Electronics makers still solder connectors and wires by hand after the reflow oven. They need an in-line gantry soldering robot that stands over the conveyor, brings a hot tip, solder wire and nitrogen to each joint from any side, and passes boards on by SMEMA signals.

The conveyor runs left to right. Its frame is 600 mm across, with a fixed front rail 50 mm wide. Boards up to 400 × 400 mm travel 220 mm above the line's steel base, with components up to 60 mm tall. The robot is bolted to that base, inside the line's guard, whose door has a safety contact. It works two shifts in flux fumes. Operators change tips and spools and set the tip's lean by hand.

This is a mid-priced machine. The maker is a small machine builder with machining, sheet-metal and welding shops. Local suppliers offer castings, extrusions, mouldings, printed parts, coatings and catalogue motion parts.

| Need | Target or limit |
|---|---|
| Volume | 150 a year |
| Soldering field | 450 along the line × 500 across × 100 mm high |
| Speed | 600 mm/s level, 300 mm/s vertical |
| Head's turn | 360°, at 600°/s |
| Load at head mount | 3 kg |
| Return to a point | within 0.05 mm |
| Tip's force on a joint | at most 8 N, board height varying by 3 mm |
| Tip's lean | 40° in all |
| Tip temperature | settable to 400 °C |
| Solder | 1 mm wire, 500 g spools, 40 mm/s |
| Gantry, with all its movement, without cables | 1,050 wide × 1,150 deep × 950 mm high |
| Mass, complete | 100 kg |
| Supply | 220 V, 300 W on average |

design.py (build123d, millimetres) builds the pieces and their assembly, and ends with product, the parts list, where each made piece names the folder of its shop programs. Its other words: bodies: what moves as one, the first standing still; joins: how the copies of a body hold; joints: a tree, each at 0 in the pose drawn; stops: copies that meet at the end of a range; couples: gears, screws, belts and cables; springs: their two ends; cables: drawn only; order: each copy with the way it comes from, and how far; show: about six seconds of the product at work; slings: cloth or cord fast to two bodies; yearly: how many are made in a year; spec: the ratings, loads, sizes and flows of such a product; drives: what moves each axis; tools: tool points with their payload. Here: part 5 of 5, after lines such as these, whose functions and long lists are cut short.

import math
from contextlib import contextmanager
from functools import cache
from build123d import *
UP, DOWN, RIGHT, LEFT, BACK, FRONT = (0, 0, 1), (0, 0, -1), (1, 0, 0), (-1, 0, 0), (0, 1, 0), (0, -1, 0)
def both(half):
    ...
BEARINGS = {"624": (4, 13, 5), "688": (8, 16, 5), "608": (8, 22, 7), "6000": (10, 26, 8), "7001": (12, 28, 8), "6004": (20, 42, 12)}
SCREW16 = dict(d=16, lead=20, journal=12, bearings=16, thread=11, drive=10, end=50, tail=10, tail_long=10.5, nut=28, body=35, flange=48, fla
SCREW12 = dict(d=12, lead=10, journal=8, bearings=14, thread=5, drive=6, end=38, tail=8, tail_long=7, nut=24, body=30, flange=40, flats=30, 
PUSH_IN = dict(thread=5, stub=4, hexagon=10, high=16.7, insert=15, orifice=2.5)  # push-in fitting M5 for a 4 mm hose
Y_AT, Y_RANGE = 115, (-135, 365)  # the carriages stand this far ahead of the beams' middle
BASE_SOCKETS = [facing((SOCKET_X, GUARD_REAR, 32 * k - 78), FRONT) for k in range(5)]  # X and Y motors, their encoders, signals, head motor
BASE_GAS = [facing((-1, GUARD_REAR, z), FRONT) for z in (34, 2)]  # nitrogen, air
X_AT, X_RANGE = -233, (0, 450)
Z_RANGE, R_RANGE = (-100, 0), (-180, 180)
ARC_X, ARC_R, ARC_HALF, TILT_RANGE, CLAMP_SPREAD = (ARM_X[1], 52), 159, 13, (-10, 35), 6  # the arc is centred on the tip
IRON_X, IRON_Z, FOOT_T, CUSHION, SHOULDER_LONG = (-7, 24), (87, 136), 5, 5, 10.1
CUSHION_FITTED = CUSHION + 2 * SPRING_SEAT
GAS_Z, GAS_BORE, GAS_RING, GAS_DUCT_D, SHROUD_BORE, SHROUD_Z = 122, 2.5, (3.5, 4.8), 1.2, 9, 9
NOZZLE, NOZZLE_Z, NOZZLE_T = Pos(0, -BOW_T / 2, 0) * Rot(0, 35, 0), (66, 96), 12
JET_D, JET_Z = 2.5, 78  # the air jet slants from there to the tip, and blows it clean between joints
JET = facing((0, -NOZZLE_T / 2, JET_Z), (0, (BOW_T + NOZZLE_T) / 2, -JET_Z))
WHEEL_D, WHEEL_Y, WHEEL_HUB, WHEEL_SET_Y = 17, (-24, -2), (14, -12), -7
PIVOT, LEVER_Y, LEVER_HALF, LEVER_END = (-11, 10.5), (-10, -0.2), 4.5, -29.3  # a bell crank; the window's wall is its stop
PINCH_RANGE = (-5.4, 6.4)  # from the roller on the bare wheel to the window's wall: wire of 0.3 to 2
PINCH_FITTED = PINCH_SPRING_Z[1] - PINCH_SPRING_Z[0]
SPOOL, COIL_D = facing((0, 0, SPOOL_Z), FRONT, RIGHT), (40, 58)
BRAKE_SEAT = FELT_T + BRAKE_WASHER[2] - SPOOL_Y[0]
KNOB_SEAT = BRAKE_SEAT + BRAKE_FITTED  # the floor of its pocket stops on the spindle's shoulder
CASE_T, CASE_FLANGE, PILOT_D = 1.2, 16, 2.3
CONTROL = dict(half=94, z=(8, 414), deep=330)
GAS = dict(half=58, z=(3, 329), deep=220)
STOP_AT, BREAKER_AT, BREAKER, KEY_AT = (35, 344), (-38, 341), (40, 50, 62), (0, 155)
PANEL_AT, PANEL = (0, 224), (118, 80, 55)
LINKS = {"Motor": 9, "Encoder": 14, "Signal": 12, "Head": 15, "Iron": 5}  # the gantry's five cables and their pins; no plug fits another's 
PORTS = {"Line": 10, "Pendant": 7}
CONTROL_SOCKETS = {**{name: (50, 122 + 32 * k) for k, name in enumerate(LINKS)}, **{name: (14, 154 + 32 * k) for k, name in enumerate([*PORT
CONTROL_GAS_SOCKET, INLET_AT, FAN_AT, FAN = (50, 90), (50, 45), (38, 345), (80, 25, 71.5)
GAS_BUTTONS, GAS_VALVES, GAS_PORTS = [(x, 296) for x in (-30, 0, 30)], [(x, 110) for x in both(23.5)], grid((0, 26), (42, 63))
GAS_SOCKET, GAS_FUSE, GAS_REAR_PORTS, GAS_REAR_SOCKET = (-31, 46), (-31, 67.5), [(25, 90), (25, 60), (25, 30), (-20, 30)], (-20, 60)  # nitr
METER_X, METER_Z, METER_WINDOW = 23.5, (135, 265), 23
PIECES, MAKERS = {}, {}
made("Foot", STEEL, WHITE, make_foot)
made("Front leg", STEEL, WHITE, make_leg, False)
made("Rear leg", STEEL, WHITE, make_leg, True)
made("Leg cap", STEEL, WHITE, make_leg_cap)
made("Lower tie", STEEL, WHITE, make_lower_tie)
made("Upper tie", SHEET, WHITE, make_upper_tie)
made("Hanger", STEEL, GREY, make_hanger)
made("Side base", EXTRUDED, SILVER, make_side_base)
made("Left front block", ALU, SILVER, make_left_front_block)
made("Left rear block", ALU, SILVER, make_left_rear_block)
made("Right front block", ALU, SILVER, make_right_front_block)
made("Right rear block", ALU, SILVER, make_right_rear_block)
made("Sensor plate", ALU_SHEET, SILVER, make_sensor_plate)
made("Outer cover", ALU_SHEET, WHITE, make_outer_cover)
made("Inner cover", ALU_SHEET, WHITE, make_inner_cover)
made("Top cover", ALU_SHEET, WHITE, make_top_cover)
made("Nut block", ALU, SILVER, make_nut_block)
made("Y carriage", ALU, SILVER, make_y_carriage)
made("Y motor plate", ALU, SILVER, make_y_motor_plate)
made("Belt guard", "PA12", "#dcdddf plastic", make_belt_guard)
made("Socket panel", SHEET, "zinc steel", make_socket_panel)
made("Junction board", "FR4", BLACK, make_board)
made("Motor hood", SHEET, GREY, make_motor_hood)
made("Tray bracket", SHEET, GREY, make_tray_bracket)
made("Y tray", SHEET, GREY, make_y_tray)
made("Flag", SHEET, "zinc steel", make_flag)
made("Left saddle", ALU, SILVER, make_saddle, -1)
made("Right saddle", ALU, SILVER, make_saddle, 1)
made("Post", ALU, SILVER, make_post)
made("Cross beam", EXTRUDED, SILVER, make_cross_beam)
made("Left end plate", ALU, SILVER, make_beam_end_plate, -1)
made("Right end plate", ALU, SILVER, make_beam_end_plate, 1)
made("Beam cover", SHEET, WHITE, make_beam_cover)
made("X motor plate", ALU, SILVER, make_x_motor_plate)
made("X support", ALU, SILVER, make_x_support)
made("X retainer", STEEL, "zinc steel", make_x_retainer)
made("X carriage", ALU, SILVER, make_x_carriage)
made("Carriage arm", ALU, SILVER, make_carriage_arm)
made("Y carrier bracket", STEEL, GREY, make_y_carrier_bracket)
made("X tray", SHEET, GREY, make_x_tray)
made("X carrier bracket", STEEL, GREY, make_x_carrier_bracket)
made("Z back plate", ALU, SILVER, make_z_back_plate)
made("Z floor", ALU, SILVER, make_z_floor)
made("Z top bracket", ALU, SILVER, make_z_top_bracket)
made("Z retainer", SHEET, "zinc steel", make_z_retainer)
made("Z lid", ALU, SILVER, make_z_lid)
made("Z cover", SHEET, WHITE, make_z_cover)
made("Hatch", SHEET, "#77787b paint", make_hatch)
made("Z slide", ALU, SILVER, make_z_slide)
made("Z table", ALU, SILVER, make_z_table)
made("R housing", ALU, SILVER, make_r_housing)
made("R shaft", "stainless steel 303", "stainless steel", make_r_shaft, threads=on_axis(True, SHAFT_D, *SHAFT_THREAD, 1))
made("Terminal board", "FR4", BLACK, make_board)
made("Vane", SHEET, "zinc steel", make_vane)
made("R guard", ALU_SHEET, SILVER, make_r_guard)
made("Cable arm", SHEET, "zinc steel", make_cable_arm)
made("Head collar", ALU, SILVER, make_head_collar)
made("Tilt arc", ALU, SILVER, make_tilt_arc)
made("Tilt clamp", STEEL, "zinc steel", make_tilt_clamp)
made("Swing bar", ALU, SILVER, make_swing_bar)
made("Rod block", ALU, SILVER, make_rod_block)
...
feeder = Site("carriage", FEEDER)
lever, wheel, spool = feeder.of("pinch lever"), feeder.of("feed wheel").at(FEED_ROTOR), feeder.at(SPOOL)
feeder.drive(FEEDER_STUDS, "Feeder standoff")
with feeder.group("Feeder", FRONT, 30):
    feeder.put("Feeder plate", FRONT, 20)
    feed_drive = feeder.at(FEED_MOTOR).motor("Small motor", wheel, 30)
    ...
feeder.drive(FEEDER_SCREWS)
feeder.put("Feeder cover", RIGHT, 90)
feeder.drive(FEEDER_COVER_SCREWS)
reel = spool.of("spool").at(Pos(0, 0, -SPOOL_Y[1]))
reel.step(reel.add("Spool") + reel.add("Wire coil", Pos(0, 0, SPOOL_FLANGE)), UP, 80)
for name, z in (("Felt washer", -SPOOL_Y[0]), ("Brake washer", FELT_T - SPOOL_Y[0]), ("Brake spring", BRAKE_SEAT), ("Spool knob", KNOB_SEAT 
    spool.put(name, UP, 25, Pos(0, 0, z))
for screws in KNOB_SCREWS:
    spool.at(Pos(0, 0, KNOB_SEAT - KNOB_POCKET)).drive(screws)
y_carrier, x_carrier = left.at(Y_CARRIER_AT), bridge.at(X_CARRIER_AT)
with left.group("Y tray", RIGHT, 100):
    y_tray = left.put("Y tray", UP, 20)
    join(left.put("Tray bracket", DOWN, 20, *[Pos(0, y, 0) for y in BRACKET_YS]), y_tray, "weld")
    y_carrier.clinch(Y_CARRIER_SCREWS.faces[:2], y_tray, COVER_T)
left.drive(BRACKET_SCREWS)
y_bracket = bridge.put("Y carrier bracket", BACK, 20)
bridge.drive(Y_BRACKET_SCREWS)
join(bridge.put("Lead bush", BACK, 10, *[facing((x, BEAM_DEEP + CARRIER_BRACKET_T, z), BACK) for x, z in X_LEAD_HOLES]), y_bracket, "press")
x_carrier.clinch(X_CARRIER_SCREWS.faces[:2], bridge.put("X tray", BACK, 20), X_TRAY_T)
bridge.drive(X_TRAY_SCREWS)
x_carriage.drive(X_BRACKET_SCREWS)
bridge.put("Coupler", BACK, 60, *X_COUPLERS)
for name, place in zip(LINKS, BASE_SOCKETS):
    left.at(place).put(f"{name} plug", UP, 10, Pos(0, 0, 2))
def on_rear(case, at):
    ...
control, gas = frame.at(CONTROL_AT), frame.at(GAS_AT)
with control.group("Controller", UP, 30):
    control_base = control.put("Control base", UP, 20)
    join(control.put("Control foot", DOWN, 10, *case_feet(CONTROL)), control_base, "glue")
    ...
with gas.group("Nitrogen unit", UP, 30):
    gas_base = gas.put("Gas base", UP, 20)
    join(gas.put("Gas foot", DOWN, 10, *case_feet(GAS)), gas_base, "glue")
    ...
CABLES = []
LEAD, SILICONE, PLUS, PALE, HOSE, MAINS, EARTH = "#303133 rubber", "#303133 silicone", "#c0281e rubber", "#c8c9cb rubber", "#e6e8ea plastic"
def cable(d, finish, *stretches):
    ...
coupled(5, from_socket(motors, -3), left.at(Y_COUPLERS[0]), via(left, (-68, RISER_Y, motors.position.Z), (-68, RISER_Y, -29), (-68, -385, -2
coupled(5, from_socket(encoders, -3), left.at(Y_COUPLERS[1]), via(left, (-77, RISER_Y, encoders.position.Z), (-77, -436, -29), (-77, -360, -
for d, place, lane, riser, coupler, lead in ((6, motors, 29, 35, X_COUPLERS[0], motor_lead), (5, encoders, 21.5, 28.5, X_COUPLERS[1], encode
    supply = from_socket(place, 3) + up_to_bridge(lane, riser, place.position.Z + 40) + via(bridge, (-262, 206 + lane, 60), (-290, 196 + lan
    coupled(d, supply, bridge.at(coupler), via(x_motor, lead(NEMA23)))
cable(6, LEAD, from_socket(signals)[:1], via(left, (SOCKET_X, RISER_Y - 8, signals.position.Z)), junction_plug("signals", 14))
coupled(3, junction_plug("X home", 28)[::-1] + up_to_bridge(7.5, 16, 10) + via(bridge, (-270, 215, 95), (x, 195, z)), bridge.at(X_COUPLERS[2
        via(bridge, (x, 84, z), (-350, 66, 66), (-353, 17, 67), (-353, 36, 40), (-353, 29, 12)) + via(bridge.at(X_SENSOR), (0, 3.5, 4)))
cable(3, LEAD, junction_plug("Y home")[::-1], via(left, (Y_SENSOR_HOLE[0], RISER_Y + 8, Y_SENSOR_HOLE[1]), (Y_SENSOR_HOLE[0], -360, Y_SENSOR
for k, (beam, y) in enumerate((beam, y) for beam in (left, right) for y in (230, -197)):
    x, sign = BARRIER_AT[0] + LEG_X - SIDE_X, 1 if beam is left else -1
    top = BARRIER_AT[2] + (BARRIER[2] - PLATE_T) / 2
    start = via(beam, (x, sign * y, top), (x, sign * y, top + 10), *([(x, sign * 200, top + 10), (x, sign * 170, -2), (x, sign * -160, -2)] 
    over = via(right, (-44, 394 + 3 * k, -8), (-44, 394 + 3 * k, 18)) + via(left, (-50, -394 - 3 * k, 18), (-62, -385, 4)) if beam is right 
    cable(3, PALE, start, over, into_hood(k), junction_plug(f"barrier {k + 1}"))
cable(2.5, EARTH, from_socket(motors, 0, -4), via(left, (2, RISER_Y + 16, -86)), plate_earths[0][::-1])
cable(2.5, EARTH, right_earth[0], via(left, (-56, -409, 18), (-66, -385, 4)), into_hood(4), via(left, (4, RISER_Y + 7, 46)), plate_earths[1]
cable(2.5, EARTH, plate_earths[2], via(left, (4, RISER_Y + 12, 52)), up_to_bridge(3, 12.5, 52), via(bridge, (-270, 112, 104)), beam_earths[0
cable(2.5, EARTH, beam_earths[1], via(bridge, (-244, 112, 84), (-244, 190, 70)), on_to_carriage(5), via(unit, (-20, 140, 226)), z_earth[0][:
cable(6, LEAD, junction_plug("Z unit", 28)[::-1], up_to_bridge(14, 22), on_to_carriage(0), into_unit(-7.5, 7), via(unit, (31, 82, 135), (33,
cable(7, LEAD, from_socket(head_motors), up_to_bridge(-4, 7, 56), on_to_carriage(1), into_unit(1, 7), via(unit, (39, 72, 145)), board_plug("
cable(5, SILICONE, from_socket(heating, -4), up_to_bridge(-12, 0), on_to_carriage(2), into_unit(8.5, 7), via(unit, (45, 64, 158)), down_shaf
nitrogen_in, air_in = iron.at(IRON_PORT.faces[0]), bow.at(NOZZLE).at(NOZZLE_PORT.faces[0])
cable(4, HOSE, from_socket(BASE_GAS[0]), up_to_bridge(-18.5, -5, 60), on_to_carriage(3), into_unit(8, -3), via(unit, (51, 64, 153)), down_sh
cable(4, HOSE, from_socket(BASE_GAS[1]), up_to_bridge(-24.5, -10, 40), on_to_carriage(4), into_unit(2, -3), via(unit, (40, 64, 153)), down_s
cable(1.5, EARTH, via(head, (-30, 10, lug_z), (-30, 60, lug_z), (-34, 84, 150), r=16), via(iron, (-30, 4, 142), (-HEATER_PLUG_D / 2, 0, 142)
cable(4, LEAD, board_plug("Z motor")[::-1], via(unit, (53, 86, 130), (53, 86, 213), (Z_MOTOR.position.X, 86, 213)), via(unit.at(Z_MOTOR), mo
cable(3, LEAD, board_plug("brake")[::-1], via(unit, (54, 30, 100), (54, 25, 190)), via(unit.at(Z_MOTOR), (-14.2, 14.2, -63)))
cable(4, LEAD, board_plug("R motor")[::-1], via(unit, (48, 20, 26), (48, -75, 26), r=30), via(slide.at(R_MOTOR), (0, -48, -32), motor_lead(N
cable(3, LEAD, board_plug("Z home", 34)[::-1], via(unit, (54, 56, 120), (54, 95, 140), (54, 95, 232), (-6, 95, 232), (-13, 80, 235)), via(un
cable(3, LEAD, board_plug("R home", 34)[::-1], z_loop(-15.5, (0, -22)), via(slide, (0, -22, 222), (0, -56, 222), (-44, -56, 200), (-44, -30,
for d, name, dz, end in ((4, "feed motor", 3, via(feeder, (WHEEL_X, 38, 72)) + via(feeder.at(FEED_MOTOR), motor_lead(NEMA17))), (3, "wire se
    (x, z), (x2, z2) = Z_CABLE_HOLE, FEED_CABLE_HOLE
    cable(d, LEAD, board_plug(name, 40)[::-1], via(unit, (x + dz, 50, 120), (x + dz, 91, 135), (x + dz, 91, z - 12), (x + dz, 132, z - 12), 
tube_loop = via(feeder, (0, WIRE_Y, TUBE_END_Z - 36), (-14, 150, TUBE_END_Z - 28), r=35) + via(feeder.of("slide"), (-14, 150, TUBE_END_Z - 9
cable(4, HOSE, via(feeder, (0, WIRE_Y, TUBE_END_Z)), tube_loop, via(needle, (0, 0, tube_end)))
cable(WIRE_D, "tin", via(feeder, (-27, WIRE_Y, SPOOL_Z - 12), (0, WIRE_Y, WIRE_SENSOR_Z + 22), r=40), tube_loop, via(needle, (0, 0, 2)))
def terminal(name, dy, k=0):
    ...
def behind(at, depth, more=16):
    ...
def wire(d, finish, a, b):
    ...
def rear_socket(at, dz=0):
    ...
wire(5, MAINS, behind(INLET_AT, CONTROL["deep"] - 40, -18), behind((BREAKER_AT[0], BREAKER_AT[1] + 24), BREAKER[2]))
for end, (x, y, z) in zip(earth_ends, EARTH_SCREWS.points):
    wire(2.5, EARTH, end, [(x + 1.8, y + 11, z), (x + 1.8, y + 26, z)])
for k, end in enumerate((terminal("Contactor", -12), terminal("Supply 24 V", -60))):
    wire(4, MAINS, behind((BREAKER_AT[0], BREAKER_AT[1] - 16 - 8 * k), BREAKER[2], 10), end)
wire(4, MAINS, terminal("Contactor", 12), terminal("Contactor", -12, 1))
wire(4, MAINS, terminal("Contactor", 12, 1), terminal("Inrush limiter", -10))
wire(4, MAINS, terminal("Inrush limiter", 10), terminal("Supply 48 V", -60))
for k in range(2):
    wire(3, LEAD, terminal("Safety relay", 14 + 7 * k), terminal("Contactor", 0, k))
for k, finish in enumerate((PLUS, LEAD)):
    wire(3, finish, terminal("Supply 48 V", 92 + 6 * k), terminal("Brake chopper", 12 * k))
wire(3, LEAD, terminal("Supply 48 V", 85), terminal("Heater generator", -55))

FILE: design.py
for k in range(5):
    wire(3, LEAD, terminal("Supply 48 V", 20 + 12 * k), terminal("Stepper driver", -34, k))
    wire(3, PALE, terminal("Motion computer", 12 * k - 60), terminal("Stepper driver", 0, k))
    wire(4, LEAD, terminal("Stepper driver", 30, k), rear_socket(CONTROL_SOCKETS["Motor" if k < 2 else "Head"], 4 * k - 2 if k < 2 else 4 * k - 12))
    wire(3, LEAD, terminal("Safety relay", 28), terminal("Stepper driver", -17, k))
for k in range(2):
    wire(4, PALE, terminal("Stepper driver", 15, k), rear_socket(CONTROL_SOCKETS["Encoder"], 4 * k - 2))
wire(3, LEAD, terminal("Supply 24 V", -30), terminal("Fuse block", -12))
wire(3, LEAD, terminal("Fuse block", -4), rear_socket(CONTROL_SOCKETS["Signal"], -4))
wire(3, LEAD, terminal("Fuse block", 4), terminal("Safety relay", -6))
wire(3, LEAD, terminal("Safety relay", -13), terminal("Stepper driver", 15, 2))
wire(3, LEAD, terminal("Fuse block", 12), rear_socket(CONTROL_SOCKETS["Pendant"], 5))
for k, end in enumerate((terminal("Motion computer", 62), terminal("Safety relay", -20), behind((30, PANEL_AT[1] - 20), PANEL[2]))):
    wire(4, LEAD, terminal("Supply 24 V", 20 + 12 * k), end)
for k, finish in enumerate((PLUS, LEAD)):
    wire(1.5, finish, terminal("Supply 24 V", 56 + 5 * k), behind((FAN_AT[0] + 28 + 3 * k, FAN_AT[1] - 28), CONTROL["deep"] - CASE_T - FAN[1], -14))
wire(3, LEAD, behind(STOP_AT, 45), terminal("Safety relay", -28))
wire(3, LEAD, behind(KEY_AT, PANEL_PARTS["Push button"][4]), terminal("Safety relay", -35))
wire(3, PALE, behind((30, PANEL_AT[1]), PANEL[2]), terminal("Heater generator", -30))
wire(3, PALE, behind((30, PANEL_AT[1] + 20), PANEL[2]), terminal("Motion computer", 5))
wire(4, LEAD, terminal("Heater generator", 50), rear_socket(CONTROL_SOCKETS["Iron"]))
wire(4, PALE, terminal("Motion computer", 25), rear_socket(CONTROL_SOCKETS["Signal"]))
wire(3, PALE, terminal("Motion computer", 45), rear_socket(CONTROL_GAS_SOCKET))
for name, dy in (("Line", 35), ("Pendant", 53), ("Network", 67), ("USB", 71)):
    wire(3, PALE, terminal("Motion computer", dy), rear_socket(CONTROL_SOCKETS[name]))
for k, name in enumerate(PORTS):
    wire(3, LEAD, terminal("Safety relay", 6 * k), rear_socket(CONTROL_SOCKETS[name], -5))


def link(d, finish, a, b, y):
    """Inside the nitrogen unit, between two points (x, y, z) by way of a depth."""
    cable(d, finish, via(gas, a, (a[0], y, a[2]), (b[0], y, b[2]), b))


def gas_end(name, at, rear=False):
    depth = PANEL_PARTS[name][4]
    return at[0], GAS["deep"] - depth if rear else depth, at[1]


valve_y = GAS["deep"] - CASE_T - 45
for k, x in enumerate(both(METER_X)):
    link(4, HOSE, gas_end("Gas port", GAS_REAR_PORTS[k], True), (x, valve_y, 150), 150 - 8 * k)
    link(4, HOSE, (x, valve_y, 176), gas_end("Needle valve", (x, GAS_VALVES[k][1] - 2)), 110)
    link(4, HOSE, gas_end("Needle valve", (x, GAS_VALVES[k][1] + 2)), (x, 28, METER_Z[0] + 8), 46)
    link(2, LEAD, gas_end("Push button", GAS_BUTTONS[2 * k]), (x, valve_y + 5, 205), 120)
    link(2, LEAD, gas_end("Push button", GAS_BUTTONS[1]), gas_end("Push button", GAS_BUTTONS[2 * k]), 42)
    link(2, LEAD, gas_end("Small socket", GAS_REAR_SOCKET, True), (x, valve_y + 5, 198), 135)
# hoses that leave one meter branch from its outlet by push-in Y pieces, which are left out
for x, at in zip(both(METER_X), GAS_REAR_PORTS[2:]):
    link(4, HOSE, (x, 28, METER_Z[1] - 4), gas_end("Gas port", at, True), 86 + x / 8)
for at, x in zip(GAS_PORTS, (-METER_X, -METER_X, METER_X, METER_X)):
    link(4, HOSE, (x + at[1] / 4 - 13, 28, METER_Z[1] + 4), gas_end("Gas port", at), 56 + at[1] / 4)
link(2, LEAD, gas_end("Small socket", GAS_REAR_SOCKET, True), gas_end("Fuse holder", GAS_FUSE), 100)
link(2, LEAD, gas_end("Fuse holder", GAS_FUSE), gas_end("Push button", GAS_BUTTONS[1]), 96)
link(2, LEAD, gas_end("Small socket", GAS_REAR_SOCKET, True), gas_end("Front socket", GAS_SOCKET), 120)


def trailing(d, finish, start, out, end, k):
    """From a box's rear along the floor and up behind the left rear leg"""
    x, y, _ = start.point((0, 0, out + 40 + 12 * k))
    cable(d, finish, via(start, (0, 0, out), (0, 0, out + 40 + 12 * k)), via(frame, (x, y, d / 2), (-560, 1000 + 9 * k, d / 2), (-476 + 9 * k, 1000 + 9 * k, d / 2), (-476 + 9 * k, 1000 + 9 * k, 290)), via(end, (0, 0, out + 36), (0, 0, out)))


for k, (name, place) in enumerate(zip(LINKS, BASE_SOCKETS)):
    trailing(7, PALE, control.at(on_rear(CONTROL, CONTROL_SOCKETS[name])), 38, left.at(place), k)
for k, (at, place) in enumerate(zip(GAS_REAR_PORTS[2:], BASE_GAS), len(LINKS)):
    trailing(4, HOSE, gas.at(on_rear(GAS, at)), 9, left.at(place), k)
cable(5, PALE, via(control.at(on_rear(CONTROL, CONTROL_GAS_SOCKET)), (0, 0, 38), (0, 0, 64), r=20), via(frame, (-790, 720, 2.5), (-930, 680, 2.5)), via(gas.at(on_rear(GAS, GAS_REAR_SOCKET)), (0, 0, 75), (0, 0, 38)))


def joint(name, kind, on, site, axis=UP, at=(0, 0, 0), **more):
    return dict(name=name, type=kind, on=on, moves=site.body, at=site.point(at), axis=site.way(axis), **more)


def drive(name, by, rated, peak, speed, **more):
    return dict(joint=name, by=by, rated=rated, peak=peak, speed=speed, **more)


def screw_couple(axis, pair, s, sign):
    return {"follows": f"{axis} screw", "drive": axis, "ratio": sign * 360 / s["lead"], "between": pair, "unit": True}


def soldering(feed):
    return {"cushion": 2, "feed": feed, "roller": round(-feed * WHEEL_D / BEARINGS["624"][1]), "spool": round(feed * WHEEL_D / COIL_D[1])}

@cache
def piece(name):
    make, sizes = MAKERS[name]
    return make(*sizes)


def copies(name):
    return [place * piece(name) for place in PLACES[name]]


if __name__ == "__main__":
    assembly = Compound(children=[
        *copies("Foot"),  # Foot
        *copies("Front leg"),  # Front leg
        *copies("Rear leg"),  # Rear leg
        *copies("Leg cap"),  # Leg cap
        *copies("Lower tie"),  # Lower tie
        *copies("Button screw M5x20"),  # Button screw M5x20
        *copies("Dowel 6x16"),  # Dowel 6x16
        *copies("Side base"),  # Side base
        *copies("Cap screw M6x16"),  # Cap screw M6x16
        *copies("Dowel 4x12"),  # Dowel 4x12
        *copies("Y rail"),  # Y rail
        *copies("Cap screw M4x20"),  # Cap screw M4x20
        *copies("Y ball block"),  # Y ball block
        *copies("Y ball screw"),  # Y ball screw
        *copies("Y ball nut"),  # Y ball nut
        *copies("Nut block"),  # Nut block
        *copies("Cap screw M4x16"),  # Cap screw M4x16
        *copies("Inner ring 6000"),  # Inner ring 6000
        *copies("Outer ring 6000"),  # Outer ring 6000
        *copies("Circlip"),  # Circlip
        *copies("Left rear block"),  # Left rear block
        *copies("Cap screw M4x30"),  # Cap screw M4x30
        *copies("Shim 7001"),  # Shim 7001
        *copies("Inner ring 7001"),  # Inner ring 7001
        *copies("Outer ring 7001"),  # Outer ring 7001
        *copies("Lock nut M12"),  # Lock nut M12
        *copies("Y carriage"),  # Y carriage
        *copies("Cap screw M4x25"),  # Cap screw M4x25
        *copies("Flag"),  # Flag
        *copies("Button screw M3x6"),  # Button screw M3x6
        *copies("Left front block"),  # Left front block
        *copies("Button screw M5x8"),  # Button screw M5x8
        *copies("Y buffer"),  # Y buffer
        *copies("Sensor plate"),  # Sensor plate
        *copies("Home sensor"),  # Home sensor
        *copies("Cap screw M3x6"),  # Cap screw M3x6
        *copies("Button screw M4x35"),  # Button screw M4x35
        *copies("Right front block"),  # Right front block
        *copies("Right rear block"),  # Right rear block
        *copies("Right buffer"),  # Right buffer
        *copies("Earth lug M4"),  # Earth lug M4
        *copies("Button screw M4x6"),  # Button screw M4x6
        *copies("Y motor plate"),  # Y motor plate
        *copies("Axis motor"),  # Axis motor
        *copies("Axis motor shaft"),  # Axis motor shaft
        *copies("Nut M4"),  # Nut M4
        *copies("Cap screw M5x16"),  # Cap screw M5x16
        *copies("Y motor pulley"),  # Y motor pulley
        *copies("Set screw M4x6"),  # Set screw M4x6
        *copies("Y screw pulley"),  # Y screw pulley
        *copies("Y belt"),  # Y belt
        *copies("Board standoff"),  # Board standoff
        *copies("Junction board"),  # Junction board
        *copies("Button screw M3x5"),  # Button screw M3x5
        *copies("Socket panel"),  # Socket panel
        *copies("Motor socket"),  # Motor socket
        *copies("Panel nut M20"),  # Panel nut M20
        *copies("Encoder socket"),  # Encoder socket
        *copies("Signal socket"),  # Signal socket
        *copies("Head socket"),  # Head socket
        *copies("Iron socket"),  # Iron socket
        *copies("Gas port"),  # Gas port
        *copies("Panel nut M12"),  # Panel nut M12
        *copies("Button screw M4x10"),  # Button screw M4x10
        *copies("Coupler"),  # Coupler
        *copies("Belt guard"),  # Belt guard
        *copies("Motor hood"),  # Motor hood
        *copies("Button screw M3x8"),  # Button screw M3x8
        *copies("Inner cover"),  # Inner cover
        *copies("Button screw M4x8"),  # Button screw M4x8
        *copies("Outer cover"),  # Outer cover
        *copies("Top cover"),  # Top cover
        *copies("Upper tie"),  # Upper tie
        *copies("Hanger"),  # Hanger
        *copies("Light barrier"),  # Light barrier
        *copies("Button screw M3x10"),  # Button screw M3x10
        *copies("Left saddle"),  # Left saddle
        *copies("Right saddle"),  # Right saddle
        *copies("Post"),  # Post
        *copies("Cross beam"),  # Cross beam
        *copies("X rail"),  # X rail
        *copies("X ball block"),  # X ball block
        *copies("X support"),  # X support
        *copies("X ball screw"),  # X ball screw
        *copies("X ball nut"),  # X ball nut
        *copies("X retainer"),  # X retainer
        *copies("Cap screw M3x10"),  # Cap screw M3x10
        *copies("Coupling"),  # Coupling
        *copies("X motor plate"),  # X motor plate
        *copies("Cap screw M4x12"),  # Cap screw M4x12
        *copies("Set screw M4x10"),  # Set screw M4x10
        *copies("X carriage"),  # X carriage
        *copies("Left end plate"),  # Left end plate
        *copies("Buffer"),  # Buffer
        *copies("Right end plate"),  # Right end plate
        *copies("Beam cover"),  # Beam cover
        *copies("Cap screw M5x50"),  # Cap screw M5x50
        *copies("Cap screw M5x20"),  # Cap screw M5x20
        *copies("Carriage arm"),  # Carriage arm
        *copies("Dowel 4x28"),  # Dowel 4x28
        *copies("Z back plate"),  # Z back plate
        *copies("Z rail"),  # Z rail
        *copies("Z table"),  # Z table
        *copies("Z slide"),  # Z slide
        *copies("Z ball block"),  # Z ball block
        *copies("R housing"),  # R housing
        *copies("Inner ring 6004"),  # Inner ring 6004
        *copies("Outer ring 6004"),  # Outer ring 6004
        *copies("R shaft"),  # R shaft
        *copies("Shaft bush"),  # Shaft bush
        *copies("Lock nut M20"),  # Lock nut M20
        *copies("Small motor"),  # Small motor
        *copies("Small motor shaft"),  # Small motor shaft
        *copies("Small pulley"),  # Small pulley
        *copies("Set screw M3x4"),  # Set screw M3x4
        *copies("R pulley"),  # R pulley
        *copies("Set screw M4x5"),  # Set screw M4x5
        *copies("R belt"),  # R belt
        *copies("Vane"),  # Vane
        *copies("R guard"),  # R guard
        *copies("Guard grommet"),  # Guard grommet
        *copies("Z ball screw"),  # Z ball screw
        *copies("Z ball nut"),  # Z ball nut
        *copies("Inner ring 688"),  # Inner ring 688
        *copies("Outer ring 688"),  # Outer ring 688
        *copies("Z floor"),  # Z floor
        *copies("Buffer standoff"),  # Buffer standoff
        *copies("Long buffer"),  # Long buffer
        *copies("Dowel 4x20"),  # Dowel 4x20
        *copies("Z top bracket"),  # Z top bracket
        *copies("Cable arm"),  # Cable arm
        *copies("Z motor"),  # Z motor
        *copies("Z motor shaft"),  # Z motor shaft
        *copies("Shim 608"),  # Shim 608
        *copies("Inner ring 608"),  # Inner ring 608
        *copies("Outer ring 608"),  # Outer ring 608
        *copies("Z retainer"),  # Z retainer
        *copies("Lock nut M8"),  # Lock nut M8
        *copies("Z screw pulley"),  # Z screw pulley
        *copies("Z belt"),  # Z belt
        *copies("Terminal board"),  # Terminal board
        *copies("Cap screw M5x35"),  # Cap screw M5x35
        *copies("Z lid"),  # Z lid
        *copies("Z cover"),  # Z cover
        *copies("Hatch"),  # Hatch
        *copies("Tapping screw 2.9x6.5"),  # Tapping screw 2.9x6.5
        *copies("Head collar"),  # Head collar
        *copies("Earth lug M3"),  # Earth lug M3
        *copies("Bow"),  # Bow
        *copies("Cap screw M3x25"),  # Cap screw M3x25
        *copies("Gas nozzle"),  # Gas nozzle
        *copies("Nozzle fitting"),  # Nozzle fitting
        *copies("Cap screw M3x16"),  # Cap screw M3x16
        *copies("Set screw M5x6"),  # Set screw M5x6
        *copies("Iron body"),  # Iron body
        *copies("Iron rail"),  # Iron rail
        *copies("Cap screw M3x8"),  # Cap screw M3x8
        *copies("Iron ball block"),  # Iron ball block
        *copies("Swing bar"),  # Swing bar
        *copies("Cap screw M3x12"),  # Cap screw M3x12
        *copies("Iron foot"),  # Iron foot
        *copies("Shoulder screw"),  # Shoulder screw
        *copies("Cushion spring"),  # Cushion spring
        *copies("Rod block"),  # Rod block
        *copies("Cap screw M3x35"),  # Cap screw M3x35
        *copies("Iron barrel"),  # Iron barrel
        *copies("Heater"),  # Heater
        *copies("Thumb screw M4x10"),  # Thumb screw M4x10
        *copies("Heater plug"),  # Heater plug
        *copies("Tip"),  # Tip
        *copies("Sleeve nut"),  # Sleeve nut
        *copies("Tilt arc"),  # Tilt arc
        *copies("Tilt clamp"),  # Tilt clamp
        *copies("Needle arm"),  # Needle arm
        *copies("Needle block"),  # Needle block
        *copies("Cross rod"),  # Cross rod
        *copies("Thumb screw M3x16"),  # Thumb screw M3x16
        *copies("Cross clamp"),  # Cross clamp
        *copies("Thumb screw M3x8"),  # Thumb screw M3x8
        *copies("Guide rod"),  # Guide rod
        *copies("Needle clamp"),  # Needle clamp
        *copies("Needle"),  # Needle
        *copies("Needle fitting"),  # Needle fitting
        *copies("Feed tube end"),  # Feed tube end
        *copies("Feeder standoff"),  # Feeder standoff
        *copies("Feeder plate"),  # Feeder plate
        *copies("Pinch lever"),  # Pinch lever
        *copies("Inner ring 624"),  # Inner ring 624
        *copies("Outer ring 624"),  # Outer ring 624
        *copies("Button screw M4x12"),  # Button screw M4x12
        *copies("Feed wheel"),  # Feed wheel
        *copies("Roller frame"),  # Roller frame
        *copies("Pinch spring"),  # Pinch spring
        *copies("Pinch screw"),  # Pinch screw
        *copies("Guide tube"),  # Guide tube
        *copies("Outlet block"),  # Outlet block
        *copies("Tube fitting"),  # Tube fitting
        *copies("Feed tube"),  # Feed tube
        *copies("Grommet"),  # Grommet
        *copies("Wire sensor"),  # Wire sensor
        *copies("Spool plate"),  # Spool plate
        *copies("Spindle"),  # Spindle
        *copies("Feeder cover"),  # Feeder cover
        *copies("Spool"),  # Spool
        *copies("Wire coil"),  # Wire coil
        *copies("Felt washer"),  # Felt washer
        *copies("Brake washer"),  # Brake washer
        *copies("Brake spring"),  # Brake spring
        *copies("Spool knob"),  # Spool knob
        *copies("Thumb screw M3x12"),  # Thumb screw M3x12
        *copies("Y tray"),  # Y tray
        *copies("Tray bracket"),  # Tray bracket
        *copies("Clinch nut"),  # Clinch nut
        *copies("Y carrier bracket"),  # Y carrier bracket
        *copies("Button screw M5x10"),  # Button screw M5x10
        *copies("Lead bush"),  # Lead bush
        *copies("X tray"),  # X tray
        *copies("X carrier bracket"),  # X carrier bracket
        *copies("Y carrier"),  # Y carrier
        *copies("X carrier"),  # X carrier
        *copies("Motor plug"),  # Motor plug
        *copies("Encoder plug"),  # Encoder plug
        *copies("Signal plug"),  # Signal plug
        *copies("Head plug"),  # Head plug
        *copies("Iron plug"),  # Iron plug
        *copies("Control base"),  # Control base
        *copies("Control foot"),  # Control foot
        *copies("Earth stud"),  # Earth stud
        *copies("Washer M4"),  # Washer M4
        *copies("Rack"),  # Rack
        *copies("Rack standoff"),  # Rack standoff
        *copies("Supply 48 V"),  # Supply 48 V
        *copies("Supply 24 V"),  # Supply 24 V
        *copies("Fuse block"),  # Fuse block
        *copies("Heater generator"),  # Heater generator
        *copies("Inrush limiter"),  # Inrush limiter
        *copies("Stepper driver"),  # Stepper driver
        *copies("Brake chopper"),  # Brake chopper
        *copies("Contactor"),  # Contactor
        *copies("Safety relay"),  # Safety relay
        *copies("Motion computer"),  # Motion computer
        *copies("Control front"),  # Control front
        *copies("Handle"),  # Handle
        *copies("Stop body"),  # Stop body
        *copies("Stop head"),  # Stop head
        *copies("Panel nut M22"),  # Panel nut M22
        *copies("Breaker"),  # Breaker
        *copies("Temperature panel"),  # Temperature panel
        *copies("Display"),  # Display
        *copies("Key"),  # Key
        *copies("Panel frame"),  # Panel frame
        *copies("Push button"),  # Push button
        *copies("Panel nut M16"),  # Panel nut M16
        *copies("Control rear"),  # Control rear
        *copies("Line socket"),  # Line socket
        *copies("Pendant socket"),  # Pendant socket
        *copies("Network socket"),  # Network socket
        *copies("USB socket"),  # USB socket
        *copies("Small socket"),  # Small socket
        *copies("Fan"),  # Fan
        *copies("Mains inlet"),  # Mains inlet
        *copies("Tapping screw 2.9x9.5"),  # Tapping screw 2.9x9.5
        *copies("Control hood"),  # Control hood
        *copies("Small plug"),  # Small plug
        *copies("Gas base"),  # Gas base
        *copies("Gas foot"),  # Gas foot
        *copies("Gas front"),  # Gas front
        *copies("Nitrogen meter"),  # Nitrogen meter
        *copies("Meter knob"),  # Meter knob
        *copies("Scale bar"),  # Scale bar
        *copies("Air meter"),  # Air meter
        *copies("Blank"),  # Blank
        *copies("Needle valve"),  # Needle valve
        *copies("Front socket"),  # Front socket
        *copies("Fuse holder"),  # Fuse holder
        *copies("Plinth"),  # Plinth
        *copies("Gas rear"),  # Gas rear
        *copies("Solenoid valve"),  # Solenoid valve
        *copies("Gas hood"),  # Gas hood
    ])

product = {
    "name": "In-line gantry soldering robot",
    "yearly": 150,
    "pieces": {name: entry for name, entry in PIECES.items() if name in PLACES},
    "bodies": BODIES,
    "joins": JOINS,
    "joints": [
        joint("Y", "slide", "frame", bridge, BACK, range=list(Y_RANGE)),
        joint("Y screw", "hinge", "frame", y_screw.of("Y screw")),
        joint("Y rotor", "hinge", "frame", y_rotor, DOWN),
        joint("X", "slide", "bridge", x_carriage, RIGHT, (X_AT, 0, 0), range=list(X_RANGE)),
        joint("X screw", "hinge", "bridge", x_screw.of("X screw")),
        joint("Z", "slide", "carriage", slide, range=list(Z_RANGE)),
        joint("Z screw", "hinge", "carriage", z_screw.of("Z screw"), DOWN),
        joint("Z rotor", "hinge", "carriage", z_rotor),
        joint("R", "hinge", "slide", spindle, range=list(R_RANGE)),
        joint("R rotor", "hinge", "slide", r_rotor),
        joint("tilt", "hinge", "head", tilt, LEFT, range=list(TILT_RANGE), holds_by=["Tilt clamp-1", "Tilt arc-1"]),
        joint("cushion", "slide", "tilt", iron, range=[0, CUSHION]),
        joint("feed", "hinge", "carriage", wheel),
        joint("pinch", "hinge", "carriage", lever, BACK, (PIVOT[0], 0, PIVOT[1]), range=list(PINCH_RANGE), holds_by="load"),
        joint("roller", "hinge", "pinch lever", roller.of("roller")),
        joint("spool", "hinge", "carriage", reel, holds_by=["Felt washer-1", "Spool-1"])],
    "stops": [{"joint": "cushion", "at": 0, "between": ["Iron foot-1", *iron_stop]}, {"joint": "cushion", "at": CUSHION, "between": ["Iron body-1", "Rod block-1"]}],
    "couples": [
        screw_couple("Y", y_set, SCREW16, 1), screw_couple("X", x_set, SCREW16, -1), screw_couple("Z", z_set, SCREW12, -1),
        {"follows": "Y rotor", "drive": "Y screw", "between": y_pulleys, "belt": y_belt},
        {"follows": "Z rotor", "drive": "Z screw", "between": z_pulleys, "belt": z_belt},
        {"follows": "R rotor", "drive": "R", "between": r_pulleys, "belt": r_belt}],
    # rated: the motor's torque at full speed (0.7 N m on X and Y, 0.25 on Z); peak: its holding torque; both through screw or belt at 85 to 95 %
    "drives": [drive("Y", y_drive, 185, 590, 600), drive("X", x_drive, 195, 620, 600), drive("Z", z_drive, 135, 290, 300, brake=True), drive("R", r_drive, 0.75, 1.2, 600), drive("feed", feed_drive, 0.3, 0.42, 340)],
    "tools": [{"on": "Head collar-1", "at": head.point(), "payload_kg": 3}],
    "slings": [["Y carrier-1", "frame", "bridge"], ["X carrier-1", "bridge", "carriage"]],
    "springs": [{"copy": "Cushion spring-1", "from": ["iron", iron.point(CUSHION_SEAT)], "to": ["tilt", tilt.point((*CUSHION_SEAT[:2], CUSHION_SEAT[2] + CUSHION_FITTED))]},
                {"copy": "Pinch spring-1", "from": ["carriage", pinch.point()], "to": ["pinch lever", pinch.point((0, 0, -PINCH_FITTED))]},
                {"copy": "Brake spring-1", "from": ["carriage", spool.point((0, 0, BRAKE_SEAT))], "to": ["carriage", spool.point((0, 0, KNOB_SEAT))]}],

    # 220 V, 6 A: inlet with filter and fuse > breaker > 24 V supply, and by two contactors in series and the inrush limiter > 48 V supply.
    # Stop: either contact of the stop button, of the pendant's or of the line's guard door opens the safety relay; the push button resets it. Its four contacts drop the two contactors, the drivers' enable and the Z brake at once.
    # Earth: inlet > rack > a stud on each of the case's four panels, and by the motor socket > Y motor plate > right beam, and through the carriers > cross beam > Z back plate; by the iron's lead > iron and collar. Screens end on the socket panel.
    # 48 V, 12.5 A: five stepper drivers (310 W at the shafts of X, Y and Z together, about 420 W in) and the heater generator (150 W). The brake chopper takes what the drives give back (230 W for 0.1 s) and holds the rail under 56 V.
    # 24 V, 6.5 A: computer, relay, contactors, temperature panel, fan. By the fuse block: all sensors (1 A), Z brake (1 A; by the relay and the Z driver's output), pendant (2 A). By the small socket and a 1 A fuse: both solenoid valves.
    # Motor socket: Y and X motors (4 A), drivers 1 and 2, and earth. Encoder socket: their two differential encoders, six cores each, and screens.
    # Signal socket: by the junction board, Y, X, Z and R home sensors, wire sensor and four light barriers, to the computer's inputs.
    # Head socket: Z motor (2 A) with brake, R and feed motors (1.7 A), drivers 3 to 5, by the terminal board. Iron socket: heater, thermocouple and earth, through the hollow R shaft.
    # Line socket: SMEMA (start) and RS485 to the computer, the guard door to the relay. Pendant, network and USB sockets: teaching and programs. One cable is drawn for all the cores of a lead
    "cables": CABLES,
    "order": OPEN_GROUPS[0],
    "show": [{"move": {"X": 200, "Y": 150, "R": 60}, "seconds": 1.2}, {"move": {"Z": -80}, "seconds": 0.5}, {"move": soldering(90), "seconds": 0.5}, {"move": {"Z": -30, "cushion": 0}, "seconds": 0.3},
             {"move": {"X": 420, "Y": -100, "R": -120}, "seconds": 1.2}, {"move": {"Z": -80}, "seconds": 0.4}, {"move": soldering(180), "seconds": 0.5}, {"move": {"Z": 0, "cushion": 0}, "seconds": 0.4},
             {"move": {"X": 0, "Y": 0, "R": 0}, "seconds": 1.2}],
    "spec": {"grams": 90000, "volts": 220, "watts": 300, "hot": {"Heater-1": 390, "Iron barrel-1": 220, "Heater generator-1": 55},
             "flows": [{"of": "nitrogen", "bar": 0.2, "in": nitrogen_in.point((0, 0, PUSH_IN["high"] - 1)), "out": iron.point((0, SHROUD_BORE / 2 - 0.6, SHROUD_Z + 0.5)), "bore": 0.8},
                       {"of": "air", "bar": 3, "in": air_in.point((0, 0, PUSH_IN["high"] - 1)), "out": bow.at(NOZZLE).at(JET).point((0, 0, JET_Z - NOZZLE_Z[0] - 1)), "bore": 2}]},
}
